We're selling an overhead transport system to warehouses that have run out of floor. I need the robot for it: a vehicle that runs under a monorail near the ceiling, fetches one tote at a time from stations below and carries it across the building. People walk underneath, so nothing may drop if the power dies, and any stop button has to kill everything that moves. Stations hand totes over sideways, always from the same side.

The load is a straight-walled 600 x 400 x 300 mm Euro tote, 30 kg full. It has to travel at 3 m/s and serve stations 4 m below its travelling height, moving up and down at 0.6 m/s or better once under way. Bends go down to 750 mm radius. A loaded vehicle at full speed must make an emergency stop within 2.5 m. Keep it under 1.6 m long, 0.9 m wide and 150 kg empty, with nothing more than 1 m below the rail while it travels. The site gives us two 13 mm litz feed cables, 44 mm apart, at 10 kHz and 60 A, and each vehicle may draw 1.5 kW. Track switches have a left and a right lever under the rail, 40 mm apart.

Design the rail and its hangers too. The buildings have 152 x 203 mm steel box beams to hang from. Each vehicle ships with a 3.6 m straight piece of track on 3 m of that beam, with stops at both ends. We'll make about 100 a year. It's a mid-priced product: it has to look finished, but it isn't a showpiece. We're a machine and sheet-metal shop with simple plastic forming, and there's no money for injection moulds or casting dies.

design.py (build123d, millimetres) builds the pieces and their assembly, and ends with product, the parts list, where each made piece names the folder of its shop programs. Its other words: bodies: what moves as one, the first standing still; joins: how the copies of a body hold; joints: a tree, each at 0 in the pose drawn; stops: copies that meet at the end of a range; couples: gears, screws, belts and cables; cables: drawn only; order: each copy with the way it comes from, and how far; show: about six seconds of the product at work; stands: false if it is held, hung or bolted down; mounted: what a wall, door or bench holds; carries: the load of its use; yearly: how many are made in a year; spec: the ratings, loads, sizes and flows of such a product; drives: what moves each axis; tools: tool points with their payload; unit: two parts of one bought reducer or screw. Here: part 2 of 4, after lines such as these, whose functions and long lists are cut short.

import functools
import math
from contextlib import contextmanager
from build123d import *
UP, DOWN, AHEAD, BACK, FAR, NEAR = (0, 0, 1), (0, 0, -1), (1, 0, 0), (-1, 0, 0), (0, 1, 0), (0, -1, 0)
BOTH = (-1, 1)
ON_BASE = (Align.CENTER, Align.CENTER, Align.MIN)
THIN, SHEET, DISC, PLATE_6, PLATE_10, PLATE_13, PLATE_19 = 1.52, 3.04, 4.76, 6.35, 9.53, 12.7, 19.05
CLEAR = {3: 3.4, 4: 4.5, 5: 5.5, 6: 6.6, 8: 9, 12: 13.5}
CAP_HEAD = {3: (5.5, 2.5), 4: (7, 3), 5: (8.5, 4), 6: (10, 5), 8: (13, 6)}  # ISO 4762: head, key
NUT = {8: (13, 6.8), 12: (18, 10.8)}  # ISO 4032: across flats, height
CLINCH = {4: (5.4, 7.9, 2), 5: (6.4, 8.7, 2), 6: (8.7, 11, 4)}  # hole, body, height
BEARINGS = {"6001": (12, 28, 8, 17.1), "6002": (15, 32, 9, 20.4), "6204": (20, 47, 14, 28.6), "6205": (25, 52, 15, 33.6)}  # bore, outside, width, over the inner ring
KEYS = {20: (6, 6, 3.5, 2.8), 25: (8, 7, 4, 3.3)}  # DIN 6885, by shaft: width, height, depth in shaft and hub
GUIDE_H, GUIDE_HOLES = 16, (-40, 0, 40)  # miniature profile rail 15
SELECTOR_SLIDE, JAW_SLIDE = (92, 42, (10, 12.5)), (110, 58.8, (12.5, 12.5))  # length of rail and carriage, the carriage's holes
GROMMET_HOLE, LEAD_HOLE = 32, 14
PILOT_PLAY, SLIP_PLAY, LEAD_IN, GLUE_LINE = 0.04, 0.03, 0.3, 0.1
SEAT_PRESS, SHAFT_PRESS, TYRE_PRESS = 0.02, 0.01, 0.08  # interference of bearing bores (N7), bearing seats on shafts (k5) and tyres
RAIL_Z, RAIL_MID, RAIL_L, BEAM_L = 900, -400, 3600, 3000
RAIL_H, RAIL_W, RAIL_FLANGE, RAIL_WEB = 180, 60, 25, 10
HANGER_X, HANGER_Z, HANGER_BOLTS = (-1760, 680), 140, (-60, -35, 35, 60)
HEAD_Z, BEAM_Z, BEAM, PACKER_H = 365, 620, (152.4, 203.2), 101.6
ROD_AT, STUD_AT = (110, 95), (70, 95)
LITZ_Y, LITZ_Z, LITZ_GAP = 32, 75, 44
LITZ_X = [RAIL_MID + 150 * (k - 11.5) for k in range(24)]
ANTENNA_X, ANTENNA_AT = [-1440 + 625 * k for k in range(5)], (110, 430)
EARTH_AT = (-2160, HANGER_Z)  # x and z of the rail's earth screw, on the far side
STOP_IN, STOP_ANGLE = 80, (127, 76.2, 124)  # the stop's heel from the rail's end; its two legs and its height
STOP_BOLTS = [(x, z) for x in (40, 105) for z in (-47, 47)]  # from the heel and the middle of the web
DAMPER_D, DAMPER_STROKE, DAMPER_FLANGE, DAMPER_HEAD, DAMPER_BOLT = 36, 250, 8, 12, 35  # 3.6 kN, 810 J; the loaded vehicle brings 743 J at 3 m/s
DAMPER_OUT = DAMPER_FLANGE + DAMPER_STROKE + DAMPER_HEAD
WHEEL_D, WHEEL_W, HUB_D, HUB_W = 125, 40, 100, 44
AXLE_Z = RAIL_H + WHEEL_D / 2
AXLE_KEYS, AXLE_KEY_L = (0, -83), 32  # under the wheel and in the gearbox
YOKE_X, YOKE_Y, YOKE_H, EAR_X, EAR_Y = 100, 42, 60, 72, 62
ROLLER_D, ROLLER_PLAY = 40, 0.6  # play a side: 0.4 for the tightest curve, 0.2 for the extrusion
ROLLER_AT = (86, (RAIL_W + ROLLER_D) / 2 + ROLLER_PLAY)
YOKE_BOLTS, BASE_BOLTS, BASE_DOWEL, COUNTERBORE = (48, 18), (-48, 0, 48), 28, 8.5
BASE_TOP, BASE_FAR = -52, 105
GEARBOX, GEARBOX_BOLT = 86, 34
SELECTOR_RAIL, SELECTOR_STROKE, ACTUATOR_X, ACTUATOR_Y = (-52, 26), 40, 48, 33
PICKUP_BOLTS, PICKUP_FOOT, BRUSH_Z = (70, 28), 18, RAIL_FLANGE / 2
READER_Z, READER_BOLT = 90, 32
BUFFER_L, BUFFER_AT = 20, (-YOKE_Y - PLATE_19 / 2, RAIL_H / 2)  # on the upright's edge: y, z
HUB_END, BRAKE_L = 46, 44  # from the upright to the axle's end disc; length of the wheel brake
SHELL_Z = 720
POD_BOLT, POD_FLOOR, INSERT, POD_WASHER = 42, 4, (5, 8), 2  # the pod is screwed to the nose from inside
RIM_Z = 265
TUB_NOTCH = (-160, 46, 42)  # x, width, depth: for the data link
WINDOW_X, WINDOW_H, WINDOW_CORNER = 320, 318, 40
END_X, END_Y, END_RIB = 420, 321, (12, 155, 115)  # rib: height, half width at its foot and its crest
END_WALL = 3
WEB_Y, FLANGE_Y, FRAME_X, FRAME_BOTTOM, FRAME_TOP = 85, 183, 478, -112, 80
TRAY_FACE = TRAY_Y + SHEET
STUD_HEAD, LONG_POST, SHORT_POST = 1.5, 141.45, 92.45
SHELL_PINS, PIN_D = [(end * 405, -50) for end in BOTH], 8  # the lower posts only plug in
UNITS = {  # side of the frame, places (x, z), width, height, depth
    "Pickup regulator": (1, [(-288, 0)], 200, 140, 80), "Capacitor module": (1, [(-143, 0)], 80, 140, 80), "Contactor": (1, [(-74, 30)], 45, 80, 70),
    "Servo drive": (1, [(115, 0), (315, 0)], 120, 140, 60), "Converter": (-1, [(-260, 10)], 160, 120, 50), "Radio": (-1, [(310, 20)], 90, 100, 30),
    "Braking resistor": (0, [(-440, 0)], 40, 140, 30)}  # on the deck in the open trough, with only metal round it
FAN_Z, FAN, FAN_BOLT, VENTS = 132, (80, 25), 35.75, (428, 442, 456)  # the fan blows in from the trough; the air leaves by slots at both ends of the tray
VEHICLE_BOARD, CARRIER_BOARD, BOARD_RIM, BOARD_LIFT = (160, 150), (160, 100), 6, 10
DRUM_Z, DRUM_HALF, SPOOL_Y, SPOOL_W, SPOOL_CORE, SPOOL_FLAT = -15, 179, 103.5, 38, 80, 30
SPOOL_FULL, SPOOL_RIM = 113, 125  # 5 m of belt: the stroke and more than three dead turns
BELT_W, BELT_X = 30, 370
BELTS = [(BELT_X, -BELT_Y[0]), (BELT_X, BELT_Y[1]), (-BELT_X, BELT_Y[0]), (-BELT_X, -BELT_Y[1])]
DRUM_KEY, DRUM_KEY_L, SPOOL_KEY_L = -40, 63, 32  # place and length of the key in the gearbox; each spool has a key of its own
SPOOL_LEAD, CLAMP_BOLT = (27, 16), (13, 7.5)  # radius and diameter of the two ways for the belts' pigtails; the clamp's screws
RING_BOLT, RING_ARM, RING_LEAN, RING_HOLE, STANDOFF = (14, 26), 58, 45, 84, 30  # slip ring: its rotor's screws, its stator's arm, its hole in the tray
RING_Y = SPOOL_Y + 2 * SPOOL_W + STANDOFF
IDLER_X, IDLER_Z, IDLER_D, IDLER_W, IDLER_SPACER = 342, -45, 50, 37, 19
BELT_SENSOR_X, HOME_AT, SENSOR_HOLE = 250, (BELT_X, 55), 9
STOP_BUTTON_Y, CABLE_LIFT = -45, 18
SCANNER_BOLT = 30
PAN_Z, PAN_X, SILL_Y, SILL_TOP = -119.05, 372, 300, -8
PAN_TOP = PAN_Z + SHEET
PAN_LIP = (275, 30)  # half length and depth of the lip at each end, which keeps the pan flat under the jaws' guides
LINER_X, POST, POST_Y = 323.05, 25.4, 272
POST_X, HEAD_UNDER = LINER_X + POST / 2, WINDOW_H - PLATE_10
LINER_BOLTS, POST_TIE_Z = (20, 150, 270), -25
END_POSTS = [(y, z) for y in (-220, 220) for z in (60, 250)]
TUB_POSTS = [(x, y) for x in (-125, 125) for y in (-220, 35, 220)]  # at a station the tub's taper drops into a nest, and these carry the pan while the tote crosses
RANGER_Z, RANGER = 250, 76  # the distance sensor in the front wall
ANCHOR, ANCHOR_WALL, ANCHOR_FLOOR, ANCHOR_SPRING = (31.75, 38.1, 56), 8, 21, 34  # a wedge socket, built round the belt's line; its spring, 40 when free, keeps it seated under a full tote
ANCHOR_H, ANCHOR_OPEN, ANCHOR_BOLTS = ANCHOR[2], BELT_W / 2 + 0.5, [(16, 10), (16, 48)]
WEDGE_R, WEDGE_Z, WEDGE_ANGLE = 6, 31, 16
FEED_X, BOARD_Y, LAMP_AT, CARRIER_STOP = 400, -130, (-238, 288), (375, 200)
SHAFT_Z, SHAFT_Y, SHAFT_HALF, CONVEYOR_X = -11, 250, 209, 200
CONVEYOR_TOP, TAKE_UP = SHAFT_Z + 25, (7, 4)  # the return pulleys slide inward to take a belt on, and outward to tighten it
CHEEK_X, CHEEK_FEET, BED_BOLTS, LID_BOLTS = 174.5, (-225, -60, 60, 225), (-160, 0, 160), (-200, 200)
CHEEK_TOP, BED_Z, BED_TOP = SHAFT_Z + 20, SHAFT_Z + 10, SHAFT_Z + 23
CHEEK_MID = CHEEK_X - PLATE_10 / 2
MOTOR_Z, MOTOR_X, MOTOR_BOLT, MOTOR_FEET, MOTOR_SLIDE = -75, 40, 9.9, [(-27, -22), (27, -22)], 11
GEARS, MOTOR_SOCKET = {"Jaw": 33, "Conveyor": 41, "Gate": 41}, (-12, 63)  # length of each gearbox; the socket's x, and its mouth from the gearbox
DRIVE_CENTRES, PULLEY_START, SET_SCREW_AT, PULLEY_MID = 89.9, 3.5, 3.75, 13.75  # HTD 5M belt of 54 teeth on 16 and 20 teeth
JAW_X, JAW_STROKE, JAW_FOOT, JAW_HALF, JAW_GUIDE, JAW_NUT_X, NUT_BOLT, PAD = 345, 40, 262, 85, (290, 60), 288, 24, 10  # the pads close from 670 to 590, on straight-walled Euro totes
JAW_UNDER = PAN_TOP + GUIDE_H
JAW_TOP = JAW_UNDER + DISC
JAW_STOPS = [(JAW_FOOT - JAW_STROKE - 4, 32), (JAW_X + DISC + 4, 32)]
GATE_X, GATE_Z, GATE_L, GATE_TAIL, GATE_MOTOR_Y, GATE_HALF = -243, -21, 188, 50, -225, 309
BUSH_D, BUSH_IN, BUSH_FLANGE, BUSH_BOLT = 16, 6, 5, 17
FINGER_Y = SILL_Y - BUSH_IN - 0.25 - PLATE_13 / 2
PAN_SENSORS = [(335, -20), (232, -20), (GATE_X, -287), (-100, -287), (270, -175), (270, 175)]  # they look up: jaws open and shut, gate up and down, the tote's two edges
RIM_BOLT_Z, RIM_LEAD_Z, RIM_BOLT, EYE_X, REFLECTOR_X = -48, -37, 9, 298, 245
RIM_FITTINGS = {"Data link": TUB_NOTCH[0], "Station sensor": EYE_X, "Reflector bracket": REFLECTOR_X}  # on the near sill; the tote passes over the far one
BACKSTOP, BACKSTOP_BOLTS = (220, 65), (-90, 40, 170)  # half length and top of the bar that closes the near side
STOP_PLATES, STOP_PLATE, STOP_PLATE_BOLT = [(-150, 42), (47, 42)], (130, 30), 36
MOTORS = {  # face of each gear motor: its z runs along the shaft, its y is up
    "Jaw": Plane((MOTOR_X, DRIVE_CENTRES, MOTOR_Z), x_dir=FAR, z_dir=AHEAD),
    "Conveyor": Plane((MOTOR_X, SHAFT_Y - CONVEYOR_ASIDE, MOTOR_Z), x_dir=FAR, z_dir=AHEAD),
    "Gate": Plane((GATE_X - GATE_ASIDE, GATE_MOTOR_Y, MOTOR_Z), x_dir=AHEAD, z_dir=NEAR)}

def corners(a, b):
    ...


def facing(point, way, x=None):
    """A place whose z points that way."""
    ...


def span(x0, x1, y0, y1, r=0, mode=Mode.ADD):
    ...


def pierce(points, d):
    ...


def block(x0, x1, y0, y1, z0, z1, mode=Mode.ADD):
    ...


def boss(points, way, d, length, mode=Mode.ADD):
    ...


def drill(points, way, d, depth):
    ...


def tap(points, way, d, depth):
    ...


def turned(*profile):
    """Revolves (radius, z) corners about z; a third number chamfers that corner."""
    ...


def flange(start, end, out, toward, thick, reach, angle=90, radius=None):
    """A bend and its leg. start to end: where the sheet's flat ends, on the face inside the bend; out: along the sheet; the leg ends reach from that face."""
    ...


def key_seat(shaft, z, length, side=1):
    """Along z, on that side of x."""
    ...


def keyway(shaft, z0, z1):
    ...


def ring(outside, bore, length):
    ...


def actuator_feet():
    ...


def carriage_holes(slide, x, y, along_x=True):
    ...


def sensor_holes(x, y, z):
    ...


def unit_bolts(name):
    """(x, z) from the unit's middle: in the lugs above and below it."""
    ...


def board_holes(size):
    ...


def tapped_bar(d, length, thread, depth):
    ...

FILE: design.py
def make_drum_shaft():
    """Only the two bearing seats are tight; spools and gearbox slide on. The end screws clamp spools, spacers and inner rings into one stack."""
    land, seat, seat_end = (25 - PILOT_PLAY) / 2, (25 + SHAFT_PRESS) / 2, WEB_Y + BEARINGS["6205"][2]
    half = [(land, WEB_Y - 1), (seat, WEB_Y), (seat, seat_end), (land, seat_end + 1), (land, DRUM_HALF, LEAD_IN), (0, DRUM_HALF)]
    with BuildPart() as shaft:
        turned(*[(r, -z, *edge) for r, z, *edge in half[::-1]], *half)
        for end in BOTH:
            tap([(0, 0, end * DRUM_HALF)], (0, 0, -end), 8, 20)
        key_seat(25, DRUM_KEY, DRUM_KEY_L)
        for x, z in BELTS:
            key_seat(25, z, SPOOL_KEY_L, math.copysign(1, x))
    return shaft.part


def make_middle_spacer():
    """From the gearbox's hollow shaft to the far bearing."""
    return ring(32, 25.1, 2 * WEB_Y - SHEET - GEARBOX - 1)


def make_drum_spacer():
    return ring(32, 25.1, SPOOL_Y - WEB_Y - BEARINGS["6205"][2])


def clamp_bolts(x):
    return [(x, CLAMP_BOLT[0], SPOOL_W / 2 + z * CLAMP_BOLT[1]) for z in BOTH]


def make_spool():
    r, rim = SPOOL_CORE / 2, SPOOL_RIM / 2
    with BuildPart() as spool:
        turned((12.5, 0, 0.5), (rim, 0, 0.5), (rim, 3), (r, 3), (r, SPOOL_W - 3), (rim, SPOOL_W - 3), (rim, SPOOL_W, 0.5), (12.5, SPOOL_W, 0.5))
        keyway(25, 0, SPOOL_W)
        block(-rim, -SPOOL_FLAT, -rim, rim, 3, SPOOL_W - 3, Mode.SUBTRACT)  # the belt's clamp lies under the dead turns
        tap(clamp_bolts(-SPOOL_FLAT), AHEAD, 4, 10)
        drill([(x * SPOOL_LEAD[0], 0, 0) for x in BOTH], UP, SPOOL_LEAD[1], SPOOL_W)  # for its own belt's pigtail and its neighbour's, with their plugs
        tap([(x, y, SPOOL_W) for x, y in corners(*RING_BOLT)], DOWN, 5, 10)
    return spool.part


def make_belt_clamp():
    """Makes the spool's core round again; its screws lie below the surface."""
    with BuildPart() as clamp:
        with BuildSketch(Plane.XY.offset(SPOOL_W / 2)):
            Circle(SPOOL_CORE / 2)
            span(-SPOOL_CORE, -SPOOL_FLAT - 1, -23.5, 23.5, mode=Mode.INTERSECT)
        extrude(amount=BELT_W / 2 + 0.5, both=True)
        drill(clamp_bolts(-SPOOL_FLAT), BACK, CLEAR[4], 10)
        drill(clamp_bolts(-SPOOL_FLAT - 4), BACK, 8.2, 10)
    return clamp.part


def make_idler():
    r, w, bore, seat = IDLER_D / 2, IDLER_W, (BEARINGS["6002"][1] - SEAT_PRESS) / 2, BEARINGS["6002"][2]
    with BuildPart() as idler:
        turned((bore, 0.5, 0.5), (31, 0.5, 0.5), (31, 2.5), (r, 2.5), (r, w - 2.5), (31, w - 2.5), (31, w - 0.5, 0.5), (bore, w - 0.5, 0.5), (bore, w - seat), (14, w - seat), (14, seat), (bore, seat))
    return idler.part


def make_idler_axle():
    with BuildPart() as axle:
        add(tapped_bar(15 - SLIP_PLAY, 2 * DRUM_HALF - 1, 6, 16))
        chamfer(axle.edges().filter_by(GeomType.CIRCLE).sort_by(SortBy.RADIUS)[-2:], LEAD_IN)
    return axle.part


def make_idler_spacer():
    return ring(19.05, 15.25, IDLER_SPACER)


def make_cross_tube():
    return ring(22.225, 15.875, 2 * (WEB_Y - SHEET))


def make_long_post():
    return tapped_bar(12.7, LONG_POST, 6, 15)


def make_short_post():
    return tapped_bar(12.7, SHORT_POST, 6, 15)


# ---------------------------------------------------------------- carrier

def motor_feet(name):
    return [tuple(MOTORS[name].from_local_coords((x, 0, z)))[:2] for x, z in MOTOR_FEET]


def pan_nuts():
    return [foot for name in MOTORS for foot in motor_feet(name)] + [(end * x, end * y) for end in BOTH for x, y in JAW_STOPS]


def make_pan():
    x, y = PAN_X + 2, SILL_Y - 2 * SHEET
    with BuildPart() as pan:
        with BuildSketch(Plane.XY.offset(PAN_Z)):
            Rectangle(2 * PAN_X, 2 * y)
            Rectangle(2 * x, 2 * PAN_LIP[0])  # the lips bend clear of the corners
            pierce(corners(POST_X, POST_Y), CLEAR[8])
            pierce(TUB_POSTS, CLEAR[6])
            pierce([(x * CHEEK_MID, a) for x in BOTH for a in CHEEK_FEET], CLEAR[4])
            pierce(pan_nuts(), CLINCH[5][0])
            pierce([(x + a, b) for x, b in corners(*JAW_GUIDE) for a in GUIDE_HOLES], 3)
            pierce([(a, b + BOARD_Y) for a, b in board_holes(CARRIER_BOARD)], 3)
            for window in ((-100, 100, -255, -205), (-140, 140, -65, 10), (-140, -20, 90, 180)):
                span(*window, 15, Mode.SUBTRACT)
        extrude(amount=SHEET)
        for side in BOTH:
            flange((-PAN_X, side * y, PAN_TOP), (PAN_X, side * y, PAN_TOP), (0, side, 0), UP, SHEET, SILL_TOP - PAN_TOP)
        for end in BOTH:
            flange((end * x, -PAN_LIP[0], PAN_Z), (end * x, PAN_LIP[0], PAN_Z), (end, 0, 0), DOWN, SHEET, PAN_LIP[1])
        with BuildSketch(Plane.XZ), Locations((GATE_X, SILL_TOP)):
            SlotCenterToCenter(2 * (SILL_TOP - GATE_Z), BUSH_D + 0.3, rotation=90)  # the gate drops in whole
        extrude(amount=SILL_Y, both=True, mode=Mode.SUBTRACT)
        drill([(GATE_X + a * BUSH_BOLT, -SILL_Y, GATE_Z) for a in BOTH], FAR, CLINCH[4][0], 2 * SILL_Y)
        drill([(x, -SILL_Y, RIM_BOLT_Z) for x in BACKSTOP_BOLTS], FAR, CLINCH[5][0], SHEET)
        drill([(end * POST_X, -SILL_Y, POST_TIE_Z) for end in BOTH], FAR, CLEAR[8], 2 * SILL_Y)
        drill([(x + a * RIM_BOLT, -SILL_Y, RIM_BOLT_Z) for x in RIM_FITTINGS.values() for a in BOTH], FAR, CLINCH[4][0], SHEET)
        drill([(x, -SILL_Y, RIM_LEAD_Z) for x in (TUB_NOTCH[0], EYE_X)], FAR, 7, SHEET)
        for x, a in PAN_SENSORS:
            drill(sensor_holes(x, a, PAN_Z), UP, 3, SHEET)
    return pan.part


def make_corner_post():
    with BuildPart() as post:
        block(-POST / 2, POST / 2, -POST / 2, POST / 2, PAN_TOP, HEAD_UNDER)
        tap([(0, 0, PAN_TOP)], UP, 8, 20)
        tap([(0, 0, HEAD_UNDER)], DOWN, 8, 20)
        tap([(-POST / 2, 0, z) for z in LINER_BOLTS], AHEAD, 5, 11)
        drill([(0, -POST / 2, POST_TIE_Z)], FAR, 8, POST)  # tied to the sill, which takes a push on the end wall
    return post.part


def make_post_spacer():
    return ring(19.05, 9.05, SILL_Y - SHEET - POST_Y - POST / 2)


def make_head_plate():
    with BuildPart() as plate:
        with BuildSketch() as outline:
            span(LINER_X, END_X - END_WALL - 1, END_WALL + 1 - END_Y, END_Y - END_WALL - 1)
            fillet(outline.vertices().group_by(Axis.X)[-1], 13)
            pierce([(POST_X, y * POST_Y) for y in BOTH] + [(BELT_X, 0), *BELTS[:2]], CLEAR[8])
            pierce([(FEED_X, y) for _, y in BELTS[:2]], LEAD_HOLE)
        extrude(amount=PLATE_10)
    return plate.part


def make_liner():
    with BuildPart() as liner:
        with BuildSketch(Plane.YZ.offset(LINER_X)):
            span(END_WALL + 1 - END_Y, END_Y - END_WALL - 1, SILL_TOP + 2, WINDOW_H, 2)
            span(-JAW_HALF - 5, JAW_HALF + 5, -50, 106, 8, Mode.SUBTRACT)
            pierce([(y * POST_Y, z) for y in BOTH for z in LINER_BOLTS] + [(y * 25, RANGER_Z) for y in BOTH], CLEAR[5])
            pierce(END_POSTS, CLEAR[6])
            pierce([LAMP_AT], 22.4)  # signal lamp, 22 mm
        extrude(amount=-THIN)
    return liner.part


def wedge_flank(z, out=0):
    """(x, z) on the wedge's slanted flank, or that far off it."""
    lean = math.radians(WEDGE_ANGLE)
    return 0.5 + WEDGE_R + (WEDGE_R + out - (z - WEDGE_Z) * math.sin(lean)) / math.cos(lean), z


def wedge_nose(out=0):
    return CenterArc((0.5 + WEDGE_R, WEDGE_Z), WEDGE_R + out, 180, 180 + WEDGE_ANGLE)


def make_belt_anchor():
    """A wedge socket: the belt runs down its straight wall, round the wedge and up its slanted wall, and its own pull grips it."""
    inner = -0.5 - ANCHOR_WALL
    with BuildPart() as anchor:
        block(inner, inner + ANCHOR[0], ANCHOR_OPEN - ANCHOR[1], ANCHOR_OPEN, 0, ANCHOR_H)
        extrude(Plane.XZ * anchor_pocket(), ANCHOR_OPEN, both=True, mode=Mode.SUBTRACT)
        tap([(0, 0, 0)], UP, 8, 15)
        tap([(x, ANCHOR_OPEN, z) for x, z in ANCHOR_BOLTS], NEAR, 4, 9)
    return anchor.part


def anchor_pocket():
    mouth = wedge_flank(ANCHOR_H, 1)
    with BuildSketch(mode=Mode.PRIVATE) as pocket:
        Polygon((-0.5, ANCHOR_H + 8), (-0.5, ANCHOR_FLOOR), wedge_flank(ANCHOR_FLOOR, 1), mouth, (mouth[0], ANCHOR_H + 8), align=None)
        fillet(pocket.vertices().group_by(Axis.Y)[0], 6)
    return pocket.sketch


def make_belt_wedge():
    top = ANCHOR_H - 1
    with BuildPart() as wedge:
        with BuildSketch(Plane.XZ) as outline:
            with BuildLine():
                nose = wedge_nose()
                Polyline(nose @ 1, wedge_flank(top), (0.5, top), nose @ 0)
            make_face()
            fillet(outline.vertices().group_by(Axis.Y)[-1], 2)
        extrude(amount=BELT_W / 2, both=True)
    return wedge.part


def make_anchor_cover():
    inner = -0.5 - ANCHOR_WALL
    with BuildPart() as cover:
        with BuildSketch(Plane.XZ.offset(-ANCHOR_OPEN)):
            span(inner, inner + ANCHOR[0], 2, ANCHOR_H, 2)
            pierce(ANCHOR_BOLTS, CLEAR[4])
        extrude(amount=SHEET, dir=FAR)
    return cover.part


def make_docking_cone():
    shoulder = SHELL_Z + FRAME_BOTTOM - SHEET - RIM_Z - WINDOW_H
    with BuildPart() as cone:
        turned((0, 0), (19, 0, 0.5), (19, shoulder, 0.5), (12, shoulder), (12, shoulder + 35), (4, shoulder + 65), (0, shoulder + 65))  # it centres the carrier before the anchors enter the frame
        tap([(0, 0, 0)], UP, 8, 23)
    return cone.part


def cheek_bearings():
    return [(SHAFT_Y, SHAFT_Z), (0, MOTOR_Z)]


def make_cheek():
    with BuildPart() as cheek:
        with BuildSketch(Plane.YZ.offset(CHEEK_X)):
            span(-SHAFT_Y - 24, SHAFT_Y + 24, PAN_TOP, CHEEK_TOP, 4)
            for side in BOTH:
                span(side * 80, side * 205, -98, -32, 14, Mode.SUBTRACT)
            pierce(cheek_bearings(), 24)
            with Locations((-SHAFT_Y + (TAKE_UP[0] - TAKE_UP[1]) / 2, SHAFT_Z)):
                SlotCenterToCenter(sum(TAKE_UP), 12.3, mode=Mode.SUBTRACT)
            pierce([(y, BED_Z) for y in BED_BOLTS], 5)
        extrude(amount=-PLATE_10)
        drill([(CHEEK_X, y, z) for y, z in cheek_bearings()], BACK, 28 - SEAT_PRESS, 8)  # for 6001
        chamfer([e for e in cheek.edges().group_by(Axis.X)[-1].filter_by(GeomType.CIRCLE) if e.is_closed and e.radius > 13], 0.5)
        tap([(CHEEK_MID, y, PAN_TOP) for y in CHEEK_FEET], UP, 4, 11)
        tap([(CHEEK_MID, y, CHEEK_TOP) for y in LID_BOLTS], DOWN, 4, 10)
    return cheek.part


def make_rear_cheek():
    with BuildPart() as cheek:
        add(make_cheek())
        mirror(about=Plane.YZ, mode=Mode.REPLACE)
    return cheek.part


def make_belt_bed():
    with BuildPart() as bed:
        block(CHEEK_X, CONVEYOR_X + 11.5, 30 - SHAFT_Y, SHAFT_Y - 30, BED_Z - 9, BED_TOP)
        block(CONVEYOR_X - 8, CONVEYOR_X + 8, -SHAFT_Y, SHAFT_Y, BED_TOP - 1.9, BED_TOP + 1, Mode.SUBTRACT)  # guides the belt
        drill([(CHEEK_X, y, BED_Z) for y in BED_BOLTS], AHEAD, CLEAR[5], 40)
    return bed.part


def flatted_shaft(half, flats, d=12 - SLIP_PLAY):
    with BuildPart() as shaft:
        turned((0, -half), (d / 2, -half, LEAD_IN), (d / 2, half, LEAD_IN), (0, half))
        for z in flats:
            block(5, 7, -6, 6, z - 6, z + 6, Mode.SUBTRACT)
    return shaft.part


def conveyor_flats():
    return [-CHEEK_X - 9, MOTOR_X + PULLEY_START + SET_SCREW_AT, CHEEK_X + 9]


def gate_flats():
    return [-FINGER_Y, PULLEY_START + SET_SCREW_AT - GATE_MOTOR_Y, FINGER_Y]


def make_conveyor_shaft():
    return flatted_shaft(SHAFT_HALF, conveyor_flats())


def make_gate_shaft():
    return flatted_shaft(GATE_HALF, gate_flats())


def make_gate_finger():
    with BuildPart() as finger:
        with BuildSketch() as outline:
            Circle(14)
            span(-8, 8, -GATE_TAIL, GATE_L, 7)  # the tail shows the sensor under it that the gate is up
            fillet([v for v in outline.vertices() if 10 < abs(v.Y) < 14], 10)
            pierce([(0, 0)], 12)
        extrude(amount=PLATE_13 / 2, both=True)
        drill([(0, 0, 0)], AHEAD, 4, 15)
    return finger.part


def make_conveyor_lid():
    with BuildPart() as lid:
        with BuildSketch():
            RectangleRounded(2 * CHEEK_X - 0.6, 2 * SHAFT_Y + 48, 6)
            pierce([(x * CHEEK_MID, y) for x in BOTH for y in LID_BOLTS], CLEAR[4])
        extrude(amount=THIN)
    return lid.part


def make_motor_bracket():
    """Built on the motor's face."""
    floor, half = PAN_TOP - MOTOR_Z, MOTOR_FEET[1][0] + MOTOR_SLIDE + 8
    with BuildPart() as bracket:
        with BuildSketch() as outline:
            span(-half, half, floor + 2 * SHEET, 20)
            fillet(outline.vertices().group_by(Axis.Y)[-1], 18)
            pierce([(0, 0)], 22.2)
            pierce(corners(MOTOR_BOLT, MOTOR_BOLT), 3.2)
        extrude(amount=SHEET)
        flange((-half, floor + 2 * SHEET, 0), (half, floor + 2 * SHEET, 0), NEAR, DOWN, SHEET, 32)
        with BuildSketch(Plane.XZ.offset(-floor)):
            with Locations(*MOTOR_FEET):
                SlotCenterToCenter(2 * MOTOR_SLIDE, CLEAR[5])  # slack enough to lift the belt over the flanges, and to tighten it
        extrude(amount=-SHEET, mode=Mode.SUBTRACT)
    return bracket.part


def make_jaw():
    with BuildPart() as jaw:
        with BuildSketch(Plane.XY.offset(JAW_UNDER)):
            span(JAW_FOOT, JAW_X - DISC, -JAW_HALF, JAW_HALF)
            for side in BOTH:
                pierce(carriage_holes(JAW_SLIDE, JAW_GUIDE[0] + JAW_STROKE / 2, side * JAW_GUIDE[1]), CLEAR[3])
            pierce([(JAW_NUT_X, y * NUT_BOLT) for y in BOTH], 4)
        extrude(amount=DISC)
        flange((JAW_X - DISC, -JAW_HALF, JAW_TOP), (JAW_X - DISC, JAW_HALF, JAW_TOP), AHEAD, UP, DISC, 195)
        with BuildSketch(Plane.YZ.offset(JAW_X)):
            span(-20, 20, -65, 0, 15)
        extrude(amount=DISC, mode=Mode.SUBTRACT)
    return jaw.part


def make_jaw_pad():
    with BuildPart() as pad:
        with BuildSketch():
            RectangleRounded(2 * JAW_HALF - 10, 80, 8)
        extrude(amount=PAD)
    return pad.part


def stop_plate_bolts():
    return [(x + a * STOP_PLATE_BOLT, z) for x, z in STOP_PLATES for a in BOTH]


def make_backstop():
    half, top = BACKSTOP
    with BuildPart() as bar:
        with BuildSketch(Plane.XZ.offset(SILL_Y)) as outline:
            span(-half, half, 2, top)
            span(BACKSTOP_BOLTS[0] - 20, BACKSTOP_BOLTS[-1] + 20, RIM_BOLT_Z - 25, top)
            fillet(outline.vertices(), 5)
            pierce([(x, RIM_BOLT_Z) for x in BACKSTOP_BOLTS], CLEAR[5])
            pierce(stop_plate_bolts(), 5)
        extrude(amount=PLATE_6)
    return bar.part


def make_stop_plate():
    """Stiffens the backstop where the tote meets it."""
    with BuildPart() as plate:
        with BuildSketch():
            RectangleRounded(*STOP_PLATE, 5)
            pierce([(a * STOP_PLATE_BOLT, 0) for a in BOTH], CLEAR[5])
        extrude(amount=SHEET)
    return plate.part


def make_reflector_bracket():
    """Target for the station's own sensor."""
    with BuildPart() as bracket:
        with BuildSketch():
            span(-21, 21, -10, 108, 3)
            pierce([(x * RIM_BOLT, 0) for x in BOTH], CLEAR[4])
        extrude(amount=PLATE_6)
    return bracket.part


# ---------------------------------------------------------------- bought parts

def hexagon(across, z, height, mode=Mode.ADD):
    with BuildSketch(Plane.XY.offset(z), mode=Mode.PRIVATE) as flats:
        RegularPolygon(across / 2, 6, major_radius=False)
    extrude(flats.sketch, height, mode=mode)


def make_screw(d, length):
    head, key = CAP_HEAD[d]
    with BuildPart() as screw:
        turned((0, -length), (d / 2, -length, 0.1 * d), (d / 2, 0), (head / 2, 0), (head / 2, d, 0.1 * d), (0, d))
        hexagon(key, 0.45 * d, d, Mode.SUBTRACT)
    return screw.part


def make_button_screw(d, length):
    with BuildPart() as screw:
        turned((0, -length), (d / 2, -length, 0.1 * d), (d / 2, 0), (0.95 * d, 0), (0.95 * d, 0.08 * d), (0.8 * d, 0.27 * d), (0.42 * d, 0.55 * d), (0, 0.55 * d))
        hexagon(0.6 * d, 0.22 * d, d, Mode.SUBTRACT)
    return screw.part


def make_set_screw():
    with BuildPart() as screw:
        turned((0, -5), (2, -5, 0.6), (2, 0), (0, 0))
        hexagon(2, -2, 2, Mode.SUBTRACT)
    return screw.part


def make_rod(d, length):
    with BuildPart() as rod:
        turned((0, -length), (d / 2, -length, 0.6), (d / 2, 0, 0.6), (0, 0))
    return rod.part


def make_dowel():
    with BuildPart() as pin:
        turned((0, 0), (3, 0, 0.6), (3, 24, 0.6), (0, 24))
    return pin.part


def make_nut(d, collar=0):
    with BuildPart() as nut:
        hexagon(NUT[d][0], 0, NUT[d][1])
        if collar:
            boss([(0, 0, NUT[d][1])], UP, 1.5 * d, collar)
        Hole(d / 2)
    return nut.part


def make_clinch_nut(d):
    hole, body, height = CLINCH[d]
    with BuildPart() as nut:
        turned((d / 2, -0.9), (hole / 2, -0.9), (hole / 2, 0), (body / 2, 0), (body / 2, height), (d / 2, height))
    return nut.part


def make_standoff(d, across, length, stud):
    with BuildPart() as standoff:
        hexagon(across, 0, length)
        boss([(0, 0, 0)], DOWN, d, stud)
        drill([(0, 0, length)], DOWN, d, 2.2 * d)
    return standoff.part


def make_shaft_nut(d, outside, face, height):
    with BuildPart() as nut:
        turned((d / 2, 0), (face / 2, 0), (outside / 2, 1.8), (outside / 2, height), (d / 2, height))
        with PolarLocations(outside / 2, 4):
            Box(4, 4, 3 * height, mode=Mode.SUBTRACT)
    return nut.part


def make_key(shaft, length):
    with BuildPart() as key:
        with BuildSketch():
            SlotOverall(length, KEYS[shaft][0])
        extrude(amount=KEYS[shaft][1])
    return key.part


def make_inner_ring(size):
    bore, _, width, middle = BEARINGS[size]
    return ring(middle, bore, width)


def make_outer_ring(size):
    _, outside, width, middle = BEARINGS[size]
    with BuildPart() as outer:
        turned((middle / 2 + 0.1, 0), (outside / 2, 0, 0.3), (outside / 2, width, 0.3), (middle / 2 + 0.1, width))
    return outer.part


def make_taper_cup():
    with BuildPart() as cup:
        turned((22.1, 0), (27.5, 0, 0.6), (27.5, 13), (25.8, 13))
    return cup.part


def make_taper_cone():
    with BuildPart() as cone:
        turned((15, 0), (20, 0), (22.3, 1), (25.7, 13), (21, 15), (21, 17), (15, 17, 0.6))
    return cone.part


def make_lip_seal():
    with BuildPart() as seal:
        turned((17.2, 0), (19, 0), (20, 5), (25.5, 5), (25.5, 0), (27.5, 0), (27.5, 7), (18.5, 7))
    return seal.part


def make_tyre():
    with BuildPart() as tyre:
        turned((HUB_D / 2, -WHEEL_W / 2), (WHEEL_D / 2, -WHEEL_W / 2, 2), (WHEEL_D / 2, WHEEL_W / 2, 2), (HUB_D / 2, WHEEL_W / 2))
    return tyre.part


def make_roller_stud():
    with BuildPart() as stud:
        turned((0, -12), (4, -12, 0.6), (4, 0), (9, 0), (9, 3.9), (6, 3.9), (6, 18.1), (9, 18.1), (9, 20), (0, 20))
        hexagon(5, 15, 5, Mode.SUBTRACT)
    return stud.part


def make_roller():
    with BuildPart() as roller:
        turned((6.05, 4), (ROLLER_D / 2, 4, 1), (ROLLER_D / 2, 20, 1), (10, 20), (10, 18), (6.05, 18))
    return roller.part


def make_buffer():
    with BuildPart() as buffer:
        turned((0, -13), (4, -13, 0.6), (4, 0), (15, 0), (15, BUFFER_L, 2), (0, BUFFER_L))
    return buffer.part


def make_damper_body():
    """Its flange lies on z = 0; the rod comes out along z."""
    with BuildPart() as body:
        with BuildSketch():
            RectangleRounded(DAMPER_D + 4, 2 * DAMPER_BOLT + 20, 8)
            pierce([(0, y * DAMPER_BOLT) for y in BOTH], CLEAR[8])
        extrude(amount=DAMPER_FLANGE)
        turned((0, -DAMPER_STROKE - 60), (DAMPER_D / 2, -DAMPER_STROKE - 60, 1), (DAMPER_D / 2, 0), (0, 0))
        drill([(0, 0, DAMPER_FLANGE)], DOWN, 14.1, DAMPER_STROKE + 50)
    return body.part


def make_damper_rod():
    with BuildPart() as rod:
        turned((0, -35), (7, -35), (7, DAMPER_OUT - DAMPER_HEAD), (16, DAMPER_OUT - DAMPER_HEAD), (16, DAMPER_OUT, 1), (0, DAMPER_OUT))
    return rod.part


def make_wheel_brake():
    with BuildPart() as brake:
        with BuildSketch():
            RectangleRounded(GEARBOX, GEARBOX, 6)
            pierce(corners(GEARBOX_BOLT, GEARBOX_BOLT), CLEAR[6])
        extrude(amount=6)
        Cylinder(GEARBOX / 2 - 1, BRAKE_L, align=ON_BASE)
        boss([(0, 0, 0)], DOWN, 42 - PILOT_PLAY, SHEET)
        boss([(-15, -30, 25)], NEAR, 12, 20)  # keyed socket
        Hole(15.1)
    return brake.part


def make_servo(pilot, sleeve, plugs):
    """Right-angle servo gear motor: its flange on z = 0, the motor along x."""
    h = GEARBOX / 2
    with BuildPart() as servo:
        block(h, 158, -40, 40, h - 40, h + 40)
        chamfer(servo.edges().filter_by(Axis.X), 7)
        boss([(158, 0, h)], AHEAD, 76, 32)  # brake and encoder
        with BuildSketch():
            RectangleRounded(GEARBOX, GEARBOX, 6)
        extrude(amount=GEARBOX)
        boss([(0, 0, 0)], DOWN, pilot - PILOT_PLAY, SHEET)
        boss([Vector(x, 0, h) + Vector(plugs) * 30 for x in (120, 174)], plugs, 18, 22)  # keyed sockets: power and brake, encoder
        drill([(0, 0, -5)], UP, sleeve + 0.2, 100)
        drill([(x, y, 0) for x, y in corners(GEARBOX_BOLT, GEARBOX_BOLT)], UP, CLEAR[6], GEARBOX)
        drill([(x, y, GEARBOX) for x, y in corners(GEARBOX_BOLT, GEARBOX_BOLT)], DOWN, 11, 10)
    return servo.part

def make_sleeve(shaft, outside, start, end):
    bore = (shaft + PILOT_PLAY * (shaft == 25)) / 2  # the hoist's slides over a bearing seat
    with BuildPart() as sleeve:
        turned((bore, start, 0.5), (outside / 2, start), (outside / 2, end), (bore, end, 0.5))
        keyway(shaft, -5, 100)
        if shaft == 20:
            drill([(0, 0, HUB_END)], UP, 27, GEARBOX)  # for the axle's end screw
    return sleeve.part


def make_slip_ring_rotor():
    with BuildPart() as rotor:
        turned((0, 0), (36, 0), (36, 4), (10, 4), (10, 50), (0, 50))
        drill([(x, y, 0) for x, y in corners(*RING_BOLT)], UP, CLEAR[5], 4)
        boss([(x * SPOOL_LEAD[0], 0, 0) for x in BOTH], DOWN, 13, 12)  # keyed sockets for the two belts
    return rotor.part


def make_slip_ring_stator():
    with BuildPart() as stator:
        with BuildSketch(Plane.XY.offset(TRAY_FACE + STANDOFF - RING_Y)):
            span(-8, 8, 0, RING_ARM + 8, 4)  # torque arm
            with Locations((0, RING_ARM)):
                SlotOverall(8, CLEAR[5], rotation=90, mode=Mode.SUBTRACT)
        extrude(amount=1)
        boss([(0, 0, 5)], UP, 44, 60)
        drill([(0, 0, 0)], UP, 20.1, 50.5)
    return stator.part


def make_fan_frame():
    side, depth = FAN
    with BuildPart() as frame:
        with BuildSketch(Plane.XY, Plane.XY.offset(depth - 4)):
            RectangleRounded(side, side, 3.5)
        extrude(amount=4)
        Cylinder(side / 2 - 0.2, depth, align=ON_BASE)
        Hole(38.2)
        with PolarLocations(0, 2, angular_range=180):
            Box(side - 2, 4, 3, align=ON_BASE)
        Cylinder(17.5, 3, align=ON_BASE)
        Cylinder(4, 15, align=ON_BASE)
        drill([(x, y, 0) for x, y in corners(FAN_BOLT, FAN_BOLT)], UP, 4.3, depth)
    return frame.part


def make_fan_rotor():
    with BuildPart() as rotor:
        turned((4.05, 3.4), (17.5, 3.4), (17.5, FAN[1] - 0.5, 1), (0, FAN[1] - 0.5), (0, 15.1), (4.05, 15.1))
        with PolarLocations(26, 7), Locations(Pos(0, 0, 14) * Rot(50, 0, 0)):
            Box(20, 20, 1)  # flat blades
    return rotor.part


def make_limit_switch():
    """Its body lies behind z = 0, and its roller plunger comes through a bush M12 x 1."""
    with BuildPart() as switch:
        block(-15, 15, -8, 8, -32, 0)
        boss([(0, 0, 0)], UP, 12, 11)
        boss([(0, 0, 11)], UP, 7, 8.5)
        boss([(-2, 0, 19.5)], AHEAD, 10, 4)
    return switch.part


def make_pickup():
    """Potted ferrite E core with its winding; the feed lines run in its two slots."""
    with BuildPart() as pickup:
        with BuildSketch(Plane.YZ):
            span(19, BASE_FAR, -46, 46, 3)
            for z in BOTH:
                span(0, LITZ_Y + 18, z * LITZ_GAP / 2 - 12, z * LITZ_GAP / 2 + 12, 4, Mode.SUBTRACT)
        extrude(amount=95, both=True)
        drill([(x, BASE_FAR, z) for x, z in corners(*PICKUP_BOLTS)], NEAR, 6, 13)
        boss([(60, 88, -46)], DOWN, 16, 10)
    return pickup.part


def make_litz_holder():
    with BuildPart() as holder:
        with BuildSketch(Plane.YZ):
            span(RAIL_WEB / 2, RAIL_WEB / 2 + 4, -38, 38)
            for z in (-LITZ_GAP / 2, LITZ_GAP / 2):
                span(RAIL_WEB / 2, LITZ_Y, z - 4, z + 4)
                with Locations((LITZ_Y, z)):
                    Circle(9)
                pierce([(LITZ_Y, z)], 13.2)
                span(LITZ_Y, LITZ_Y + 10, z - 5, z + 5, mode=Mode.SUBTRACT)
        extrude(amount=25, both=True)
        drill([(0, 0, 0)], FAR, CLEAR[5], 12)
    return holder.part


def make_guide_rail(slide):
    length = slide[0]
    with BuildPart() as rail:
        block(-length / 2, length / 2, -7.5, 7.5, 0, 10)
        for side in BOTH:
            block(-length, length, side * 6.3, side * 8, 5, 7.6, Mode.SUBTRACT)
        with Locations(*[(x, 0, 10) for x in GUIDE_HOLES]):
            CounterBoreHole(1.75, 3, 4.5)
    return rail.part


def make_guide_carriage(slide):
    half = slide[1] / 2
    with BuildPart() as carriage:
        block(7.7 - half, half - 7.7, -16, 16, 4, GUIDE_H)
        block(-half, half, -15.5, 15.5, 4, GUIDE_H - 0.6)
        block(-half - 1, half + 1, -7.55, 7.55, 0, 10.1, Mode.SUBTRACT)
        for side in BOTH:
            block(-half, half, side * 6.35, side * 8, 5.05, 7.55)
        drill([(x, y, GUIDE_H) for x, y in corners(*slide[2])], DOWN, 3, 5.5)
    return carriage.part


def make_actuator_case():
    with BuildPart() as case:
        block(-11, 11, 0, 70, 0, 22)
        fillet(case.edges().filter_by(Axis.Y).group_by(Axis.Z)[-1], 4)
        for x, y in actuator_feet():
            block(0, (x - ACTUATOR_X) * 1.35, y - ACTUATOR_Y - 6, y - ACTUATOR_Y + 6, 0, 3)
            drill([(x - ACTUATOR_X, y - ACTUATOR_Y, 0)], UP, CLEAR[4], 3)
        drill([(0, 0, 10)], FAR, 8.1, 8)
        drill([(0, 8, 10)], FAR, 12.1, SELECTOR_STROKE + 8)
    return case.part


def make_actuator_rod():
    eye = -SELECTOR_STROKE / 2 - ACTUATOR_Y
    with BuildPart() as rod:
        boss([(0, eye, 10)], FAR, 8, 8 - eye)
        boss([(0, 8, 10)], FAR, 12, 8)
        block(-6, 6, eye - 6, eye + 6, 4, GUIDE_H)
        drill([(0, eye, GUIDE_H)], DOWN, 4, 9)
    return rod.part


def make_code_reader():
    with BuildPart() as reader:
        block(-25, 25, -24, 24, 0, 42)
        fillet(reader.edges().filter_by(Axis.Z), 4)
        block(-39, 39, -9, 9, 0, 3)
        drill([(x * READER_BOLT, 0, 0) for x in BOTH], UP, CLEAR[5], 3)
        boss([(0, -24, 25)], NEAR, 12, 10)
    return reader.part


def make_unit(name):
    """A cased electrical unit: its back on z = 0, lugs above and below, a plug strip on top, cooling ribs in front."""
    _, _, width, height, depth = UNITS[name]
    with BuildPart() as unit:
        with BuildSketch():
            RectangleRounded(width, height + 30, 4)
            pierce(unit_bolts(name), CLEAR[5])
        extrude(amount=3)
        Box(width, height, depth, align=ON_BASE)
        with Locations((0, 0, depth)), GridLocations(12, 1, int(width // 12) - 1, 1):
            Box(6, height, 8, mode=Mode.SUBTRACT)
        block(6 - width / 2, width / 2 - 6, height / 2, height / 2 + 3, 14, 26)
    return unit.part


def make_grommet(hole=GROMMET_HOLE, lip=3):
    r = hole / 2
    with BuildPart() as grommet:
        turned((r - lip, -2, 1), (r + lip, -2, 1), (r + lip, 0), (r, 0), (r, SHEET), (r + lip, SHEET), (r + lip, SHEET + 2, 1), (r - lip, SHEET + 2, 1))
    return grommet.part


def make_cable_holder():
    """Holds a 6 mm cable that runs along x."""
    with BuildPart() as holder:
        with BuildSketch(Plane.YZ):
            span(-2, 2, 0, CABLE_LIFT)
            with Locations((0, CABLE_LIFT)):
                Circle(4.5)
            pierce([(0, CABLE_LIFT)], 6)
        extrude(amount=2.5, both=True)
        block(-10, 10, -10, 10, 0, 3)
    return holder.part


def make_earth_brush():
    """A sprung carbon in a round holder; it runs on the side of the rail's foot."""
    with BuildPart() as brush:
        turned((0, 0), (8, 0), (8, 60, 1), (3, 60), (3, BASE_FAR - RAIL_W / 2), (0, BASE_FAR - RAIL_W / 2))
        fillet(brush.edges().sort_by(Axis.Z)[-1], 2.9)  # rides over the rail's joints
        drill([(0, 0, 0)], UP, 5, 11)
    return brush.part


def make_earth_lug():
    with BuildPart() as lug:
        with BuildSketch():
            Circle(6)
            span(-20, 0, -3.5, 3.5)
            pierce([(0, 0)], CLEAR[5])
        extrude(amount=1)
        block(-20, -10, -3.5, 3.5, 0, 7)
    return lug.part


def make_sensor():
    with BuildPart() as sensor:
        with BuildSketch():
            RectangleRounded(28, 12, 2)
            pierce([(x * SENSOR_HOLE, 0) for x in BOTH], 3.2)
        extrude(amount=7)
        drill([(x * 2.5, 0, 6.5) for x in BOTH], UP, 4, 1)  # lenses
    return sensor.part


def make_stop_button():
    with BuildPart() as button:
        turned((0, -45), (10, -45), (10, -18), (11, -18), (11, 0), (15, 0), (15, 10), (10, 12), (10, 20), (20, 22), (20, 32, 4), (0, 32))
    return button.part


def make_signal_lamp():
    with BuildPart() as lamp:
        turned((0, -35), (10, -35), (10, -14), (11, -14), (11, 0), (15, 0), (15, 2, 1.5), (0, 2))
    return lamp.part


def make_scanner():
    with BuildPart() as scanner:
        turned((0, -5), (52, -5, 4), (52, 0), (34.7, 0), (34.7, 28, 2), (0, 28))
        drill([(x, y, -5) for x, y in corners(SCANNER_BOLT, SCANNER_BOLT)], UP, CLEAR[4], 5)
        drill([(x, y, -5) for x, y in corners(SCANNER_BOLT, SCANNER_BOLT)], UP, 8, 2.5)
    return scanner.part


def make_insert():
    with BuildPart() as insert:
        turned((2, -INSERT[1]), (INSERT[0] / 2, -INSERT[1]), (INSERT[0] / 2, 0), (2, 0))
    return insert.part


def make_locating_pin():
    with BuildPart() as pin:
        turned((0, -10), (3, -10, 0.6), (3, 0), (PIN_D / 2, 0), (PIN_D / 2, 14, 2.5), (0, 14))
    return pin.part


def make_distance_sensor():
    with BuildPart() as sensor:
        with BuildSketch():
            RectangleRounded(RANGER, RANGER, 5)
        extrude(amount=END_X + END_RIB[0] + 1 - LINER_X)
        drill([(x * 25, 0, 0) for x in BOTH], UP, 5, 11)
    return sensor.part


def make_rim_sensor(width, height):
    with BuildPart() as sensor:
        with BuildSketch():
            span(-width / 2, width / 2, -8, height, 3)
        extrude(amount=15)
        drill([(x * RIM_BOLT, 0, 0) for x in BOTH], UP, CLEAR[4], 15)
        drill([(x * RIM_BOLT, 0, SHEET) for x in BOTH], UP, 8, 15)
        drill([(x * 7, height - 14, 14) for x in BOTH], UP, 10, 1)  # lenses
    return sensor.part


def make_bonding_stud():
    with BuildPart() as stud:
        turned((0, 0), (19, 0), (19, STUD_HEAD), (3, STUD_HEAD), (3, STUD_HEAD + 12, 0.6), (0, STUD_HEAD + 12))
        with PolarLocations(13, 6):
            Hole(3)
    return stud.part


def make_wound_belt():
    """The turns on a full spool, as half circles about two centres; the belt leaves on the side -y."""
    halves = range(SPOOL_FULL - SPOOL_CORE)
    on = lambda k, face: (0, (-1) ** k * (SPOOL_CORE / 2 + 0.02 + k / 2 + face))
    with BuildPart() as belt:
        with BuildSketch():
            with BuildLine():
                for face in (0, 0.9):
                    for k in halves:
                        SagittaArc(on(k, face), on(k + 1, face), -math.dist(on(k, face), on(k + 1, face)) / 2)
                for k in (0, len(halves)):
                    Line(on(k, 0), on(k, 0.9))
            make_face()
        extrude(amount=BELT_W, dir=UP)
    return belt.part


def make_anchor_spring():
    return ring(20, 8.5, ANCHOR_SPRING)


def make_belt_end():
    """The loop round the wedge, whole and unpunched; the conductors end in a plug moulded on its tail."""
    with BuildPart() as end:
        with BuildSketch(Plane.XZ):
            with BuildLine():
                nose = wedge_nose(0.5)
                Line((0, ANCHOR_H + 1), nose @ 0)
                FilletPolyline(nose @ 1, wedge_flank(ANCHOR_H + 8, 0.5), (FEED_X - BELT_X, ANCHOR_H + 8), (FEED_X - BELT_X, 40), radius=5)
                offset(amount=0.5)
            make_face()
            span(FEED_X - BELT_X - 5, FEED_X - BELT_X + 5, 22, 46, 2)
        extrude(amount=BELT_W / 2, both=True)
    return end.part


def make_belt_tail():
    """The end under the spool's clamp. The conductors leave it in a moulded joint before they reach the screws."""
    edge = math.sqrt((SPOOL_CORE / 2) ** 2 - (SPOOL_FLAT + 1) ** 2)
    with BuildPart() as tail:
        with BuildSketch(Plane.XY.offset(SPOOL_W / 2)):
            span(-SPOOL_FLAT - 1, -SPOOL_FLAT, -edge, 22)
            span(-SPOOL_FLAT, 6 - SPOOL_FLAT, -5, 5)
        extrude(amount=BELT_W / 2, both=True)
        drill(clamp_bolts(-SPOOL_FLAT), BACK, CLEAR[4], 1)
    return tail.part


def make_gear_motor(gears):
    with BuildPart() as motor:
        turned((0, -gears - 59), (6, -gears - 59), (6, -gears - 57), (17.9, -gears - 57, 1), (17.9, -gears, 0.5), (17, -gears), (17, 0.5 - gears), (18, 0.5 - gears), (18, 0, 0.4), (11, 0), (11, 2.5), (4.1, 2.5), (4.1, -7), (0, -7))
        drill([(x, y, 0) for x, y in corners(MOTOR_BOLT, MOTOR_BOLT)], DOWN, 3, 7)
        block(MOTOR_SOCKET[0] - 3, MOTOR_SOCKET[0] + 3, -4, 4, -gears - MOTOR_SOCKET[1], -gears - 56)  # keyed two-pole socket
    return motor.part


def make_motor_shaft():
    with BuildPart() as shaft:
        turned((0, -7), (4, -7), (4, 20, 0.4), (0, 20))
        block(3, 5, -4, 4, 5, 20, Mode.SUBTRACT)
    return shaft.part


def pitch_radius(teeth):
    return teeth * 5 / (2 * math.pi)  # HTD 5M


def pulley_grooves(teeth, z, width):
    with Locations((0, 0, z)), PolarLocations(pitch_radius(teeth) - 1.1, teeth):
        Cylinder(1.6, width, align=ON_BASE, mode=Mode.SUBTRACT)


def make_pulley(teeth, bore, hub):
    r = pitch_radius(teeth) - 0.57
    with BuildPart() as pulley:
        turned((bore / 2, 0), (hub / 2, 0), (hub / 2, 7.5), (r + 2.5, 7.5), (r + 2.5, 8.5), (r, 8.5), (r, 19), (r + 2.5, 19), (r + 2.5, 20), (bore / 2, 20))
        pulley_grooves(teeth, 8.5, 10.5)
        drill([(0, 0, SET_SCREW_AT)], AHEAD, 4, hub)
    return pulley.part


def conveyor_rim():
    """A conveyor pulley's outline from the cheek outward; its flanges stay under the belt's back."""
    r, start = pitch_radius(30) - 0.57, CONVEYOR_X - CHEEK_X - 9
    return [(r + 1.3, start - 1), (r + 1.3, start), (r, start), (r, start + 18), (r + 1.3, start + 18), (r + 1.3, start + 19)]


def make_conveyor_pulley():
    rim = conveyor_rim()
    with BuildPart() as pulley:
        turned((6, 0), (8.3, 0), (8.3, 1), (12, 1), (12, rim[0][1]), *rim, (6, rim[-1][1]))
        pulley_grooves(30, rim[1][1], 18)
        drill([(0, 0, 9)], AHEAD, 4, 13)
    return pulley.part


def make_return_pulley():
    rim = conveyor_rim()
    with BuildPart() as pulley:
        turned((6.05, rim[0][1]), *rim, (6.05, rim[-1][1]))
        pulley_grooves(30, rim[1][1], 18)
    return pulley.part


def make_return_stud():
    start, end = conveyor_rim()[0][1] - 0.1, conveyor_rim()[-1][1] + 0.1
    with BuildPart() as stud:
        turned((0, -24), (6, -24, 1), (6, 0), (12, 0), (12, start), (6, start), (6, end), (9, end), (9, end + 3), (0, end + 3))
        hexagon(6, end - 3, 6, Mode.SUBTRACT)
    return stud.part


def make_toothed_belt(teeth_1, teeth_2, centres, width):
    """Round pulleys at the origin and at x = centres."""
    r1, r2 = pitch_radius(teeth_1), pitch_radius(teeth_2)
    s = (r1 - r2) / centres
    c = math.sqrt(1 - s * s)
    with BuildPart() as belt:
        for out, mode in ((1.2, Mode.ADD), (-0.57, Mode.SUBTRACT)):
            a, b = ((r1 + out) * s, (r1 + out) * c), (centres + (r2 + out) * s, (r2 + out) * c)
            with BuildSketch():
                with BuildLine():
                    Line(a, b)
                    ThreePointArc(b, (centres + r2 + out, 0), (b[0], -b[1]))
                    Line((b[0], -b[1]), (a[0], -a[1]))
                    ThreePointArc((a[0], -a[1]), (-r1 - out, 0), a)
                make_face()
                if mode == Mode.SUBTRACT:
                    with Locations(*[(a[0] + run * c, side * (a[1] - run * s)) for side in BOTH for run in range(15, int(centres) - 10, 5)]):
                        Rectangle(2.6, 4.2, mode=Mode.SUBTRACT)
            extrude(amount=width / 2, both=True, mode=mode)
    return belt.part


def make_lead_screw():
    return flatted_shaft(JAW_X - JAW_STROKE - 1, conveyor_flats()[1:2], 12)


def make_lead_nut():
    foot = JAW_TOP - MOTOR_Z
    with BuildPart() as nut:
        block(-15, 15, -15, 15, foot, 13)
        block(-15, 15, -NUT_BOLT - 7, NUT_BOLT + 7, foot, foot + 7)
        drill([(-15, 0, 0)], AHEAD, 12.1, 30)
        drill([(0, y * NUT_BOLT, foot) for y in BOTH], UP, CLEAR[4], 7)
    return nut.part


def make_shaft_collar():
    with BuildPart() as collar:
        turned((6, 0), (8.3, 0), (8.3, 1), (11, 1), (11, 12, 0.5), (6, 12))
        drill([(0, 0, 6.5)], AHEAD, 4, 12)
    return collar.part


def make_flanged_bush():
    with BuildPart() as bush:
        with BuildSketch():
            SlotOverall(2 * BUSH_BOLT + 14, 20)
            pierce([(x * BUSH_BOLT, 0) for x in BOTH], CLEAR[4])
            pierce([(0, 0)], BUSH_D)
        extrude(amount=BUSH_FLANGE)
        turned((6.03, -BUSH_IN, 0.5), (BUSH_D / 2, -BUSH_IN, 0.5), (BUSH_D / 2, 9), (6.03, 9))
    return bush.part


# ---------------------------------------------------------------- where each copy goes, in the order of assembly

TRACK, SHELL, CARRIER = Pos(0, 0, RAIL_Z), Pos(0, 0, SHELL_Z), Pos(0, 0, RIM_Z)
# Every screw, stud and set screw without a lock nut goes in with a medium thread locker, precoated where it passes through plastic.
TURNS = (Rot(0, 0, 0), Rot(0, 0, 180))
PLACES, BODIES, JOINS, FREE_HINGES, SCREWS = {}, {"track": []}, [], [], {}
ORDER = [[]]  # the steps so far, and after them those of each group that is still on the bench


class Bench:
    """Puts copies on one body, in the coordinates of a sub-assembly."""

    def __init__(self, frame, body):
        self.frame, self.body = frame, body

    def on(self, body):
        return Bench(self.frame, body)

    def within(self, place):
        return Bench(self.frame * place, self.body)

    def point(self, point):
        return [round(v, 3) for v in (self.frame * Pos(*point)).position]

    def way(self, way):
        return [round(v, 6) for v in (self.frame * Pos(*way)).position - self.frame.position]

    def copies(self, piece, places):
        names = []
        for place in places if isinstance(places, list) else [places]:
            PLACES.setdefault(piece, []).append(self.frame * place)
            names.append(f"{piece}-{len(PLACES[piece])}")
        BODIES.setdefault(self.body, []).extend(names)
        return names

    def step(self, names, way, travel):
        ORDER[-1].append({"put": names, "in_place": way} if isinstance(way, str) else {"put": names, "from": self.way(way), "travel": travel})
        return names

    def put(self, piece, places=Pos(), way=UP, travel=40):
        return self.step(self.copies(piece, places), way, travel)

    def stand(self, piece, points, way, travel=40):
        """Copies whose z points the way they come from."""
        return self.put(piece, [facing(point, way) for point in points], way, travel)

    def screws(self, d, length, points, way, kind="Screw", travel=0):
        SCREWS[f"{kind} M{d}x{length}"] = {"bought": f"{'ISO4762' if kind == 'Screw' else 'ISO7380'} M{d}x{length}"}
        return self.stand(f"{kind} M{d}x{length}", points, way, travel or length + 2)

    def buttons(self, d, length, points, way):
        return self.screws(d, length, points, way, "Button screw")

    def clinch(self, d, sheet, points, way):
        join(self.stand(f"Clinch nut M{d}", points, way, 6), sheet, "press")  # the sheet flows into the nut's undercut

    def unit(self, fixed, moving, body, places, way, travel=40):
        """The two parts of a bought unit; the moving one belongs to that body."""
        a, b = self.copies(fixed, places), self.on(body).copies(moving, places)
        for pair in zip(a, b):
            self.step(list(pair), way, travel)
        return a, b

    def bearing(self, size, body, points, way):
        """Its outer ring is on this bench's body."""
        return self.unit(f"Outer ring {size}", f"Inner ring {size}", body, [facing(point, way) for point in points], way)

    def set_screw(self, hub, radius, z):
        return self.within(hub).stand("Set screw", [(radius + 5, 0, z)], AHEAD, 10)

    @contextmanager
    def group(self, name, way=UP, travel=200):
        ORDER.append([])
        yield
        steps = ORDER.pop()
        ORDER[-1].append({"group": name, "steps": steps})
        self.step(["@" + name], way, travel)


def join(copies, others, how):
    JOINS.extend([copy, other, how] for copy in copies for other in others)


def free_hinge(bench, body, point, axis):
    FREE_HINGES.append({"name": body, "type": "hinge", "on": bench.body, "moves": body, "at": bench.point(point), "axis": bench.way(axis)})


def fit_track():
    track = Bench(TRACK, "track")
    track.put("Beam", Pos(RAIL_MID, 0, BEAM_Z))
    top, under = BEAM_Z + BEAM[1], BEAM_Z - PACKER_H - PLATE_10
    rods, studs = (lambda z: [(x, y, z) for x, y in corners(*ROD_AT)]), (lambda z: [(x, y, z) for x, y in corners(*STUD_AT)])
    for k, x in enumerate(HANGER_X, 1):
        hanger = track.within(Pos(x, 0, 0))
        hanger.put("Clamp plate", Pos(0, 0, top))
        hanger.screws(5, 16, [(0, 0, top + PLATE_10)], UP)
        hanger.stand("Hanger rod", rods(top + 27), UP, 380)
        hanger.stand("Nut M12", rods(top + PLATE_10), UP, 25)
        with hanger.group(f"hanger plate {k}", DOWN, 60):
            join(hanger.put("Clamp plate", Pos(0, 0, under)), hanger.put("Packer", Pos(0, 0, BEAM_Z - PACKER_H)), "weld")
            hanger.stand("Levelling stud", studs(under + 26), UP, 200)  # class 8.8: they take the dampers' push
            hanger.stand("Nut M12", studs(under + PLATE_10), UP, 25)
            hanger.stand("Nut M12", studs(under), DOWN, 180)
            hanger.put("Nut M12", [Pos(*p) for p in studs(HEAD_Z + PLATE_10)], DOWN, 50)
        hanger.stand("Nut M12", rods(under), DOWN, 25)
        with hanger.group(f"hanger {k}", DOWN, 60):
            arm = hanger.put("Hanger arm")
            join(hanger.put("Hanger head", Pos(0, 0, HEAD_Z)) + hanger.put("Hanger pad", Pos(0, RAIL_WEB / 2, HANGER_Z), DOWN), arm, "weld")  # MAG fillets of 8, all round
        hanger.stand("Nut M12", studs(HEAD_Z), DOWN, 25)
    track.put("Rail", Pos(RAIL_MID, 0, 0), NEAR, 150)
    track.screws(8, 25, [(x + bolt, -RAIL_WEB / 2, HANGER_Z) for x in HANGER_X for bolt in HANGER_BOLTS], NEAR)
    track.put("Litz holder", [Pos(x, 0, LITZ_Z) for x in LITZ_X], FAR)
    track.buttons(5, 12, [(x, RAIL_WEB / 2 + 4, LITZ_Z) for x in LITZ_X], FAR)
    track.stand("Earth lug", [(EARTH_AT[0], RAIL_WEB / 2, EARTH_AT[1])], FAR)
    track.buttons(5, 10, [(EARTH_AT[0], RAIL_WEB / 2 + 1, EARTH_AT[1])], FAR)
    track.put("Antenna holder", [Pos(x, 0, 0) for x in ANTENNA_X], FAR)
    track.screws(6, 25, [(x, -RAIL_WEB / 2, HANGER_Z) for x in ANTENNA_X], NEAR)


def fit_end_stops():
    y = -BUFFER_AT[0] - RAIL_WEB / 2
    for end, name in ((1, "front"), (-1, "rear")):
        stop = Bench(TRACK * facing((RAIL_MID + end * (RAIL_L / 2 - STOP_IN), -RAIL_WEB / 2, RAIL_H / 2), (0, 0, end), (-end, 0, 0)), "track")
        with stop.group(f"{name} end stop", FAR, 60):
            stop.put("End stop")
            stop.unit("Damper body", "Damper rod", "track", facing((PLATE_13, y, 0), AHEAD), AHEAD, 340)
            stop.screws(8, 20, [(PLATE_13 + DAMPER_FLANGE, y, z * DAMPER_BOLT) for z in BOTH], AHEAD)
        stop.screws(8, 25, [(x, -RAIL_WEB, z) for x, z in STOP_BOLTS], NEAR)


def fit_wheel(bogie, name):
    hub = bogie.within(Pos(0, 0, AXLE_Z))
    wheel, inner = hub.on(f"{name} wheel"), YOKE_Y - BEARINGS["6204"][2]
    key = lambda y: wheel.stand("Axle key", [(10 - KEYS[20][2], y, 0)], AHEAD, 10)
    free_hinge(hub, wheel.body, (0, 0, 0), FAR)
    yoke = hub.put("Yoke")
    with hub.group(wheel.body, UP, 110):
        join(wheel.stand("Wheel hub", [(0, 0, 0)], FAR), wheel.stand("Tyre", [(0, 0, 0)], FAR, 50), "press")
    with hub.group(f"{name} axle", NEAR, 130):
        shaft = wheel.stand("Drive axle", [(0, 0, 0)], FAR)
        near = hub.unit("Outer ring 6204", "Inner ring 6204", wheel.body, facing((0, -YOKE_Y, 0), FAR), FAR, 100)
        wheel.stand("Wheel spacer", [(0, -inner, 0)], FAR, 90)
        for y in AXLE_KEYS:
            key(y)
    wheel.stand("Wheel spacer", [(0, HUB_W / 2, 0)], FAR, 50)
    far = hub.bearing("6204", wheel.body, [(0, inner, 0)], FAR)
    join(near[0] + far[0], yoke, "press")
    join(near[1] + far[1], shaft, "press")
    wheel.stand("Axle nut", [(0, YOKE_Y, 0)], FAR, 25)
    hub.stand("Bearing keeper", [(0, YOKE_Y, 0)], FAR)
    hub.screws(8, 16, [(x, YOKE_Y + SHEET, z) for x, z in corners(*YOKE_BOLTS)], FAR)
    join(hub.stand("Dowel", [(x * YOKE_BOLTS[0], 12 - YOKE_Y, 0) for x in BOTH], NEAR), yoke, "press")


def fit_rollers(bogie, name, post, seat, tip, way, screw_z, screw_l):
    at = lambda z: [(x, y, z) for x, y in corners(*ROLLER_AT)]
    bogie.stand(post, at(seat), way)
    bogie.screws(8, screw_l, at(screw_z), tuple(-v for v in way))
    for k, point in enumerate(at(tip), 1):
        bogie.unit("Roller stud", "Roller", f"{name} roller {k}", facing(point, way), way, 20)
        free_hinge(bogie, f"{name} roller {k}", point, UP)


def fit_selector(bogie, name):
    base = bogie.within(Pos(0, 0, BASE_TOP))
    slide, (x, y), shift, top = base.on(f"{name} selector"), SELECTOR_RAIL, -SELECTOR_STROKE / 2, GUIDE_H + PLATE_10
    base.put("Guide rail", facing((x, y, 0), UP, FAR))
    base.screws(3, 12, [(x, y + a, 5.5) for a in GUIDE_HOLES], UP)
    slide.put("Guide carriage", facing((x, y + shift, 0), UP, FAR), FAR, 130)
    base.unit("Actuator case", "Actuator rod", slide.body, Pos(ACTUATOR_X, ACTUATOR_Y, 0), UP)
    base.screws(4, 10, [(a, b, 3) for a, b in actuator_feet()], UP)
    slide.put("Selector plate", Pos(0, 0, GUIDE_H))
    slide.screws(3, 14, [(a, b, top) for a, b in carriage_holes(SELECTOR_SLIDE, x, y + shift, False)], UP)
    slide.screws(4, 16, [(ACTUATOR_X, shift, top)], UP)
    slide.unit("Roller stud", "Roller", f"{name} branch roller", Pos(0, shift, top), UP)
    free_hinge(slide, f"{name} branch roller", (0, shift, top), UP)
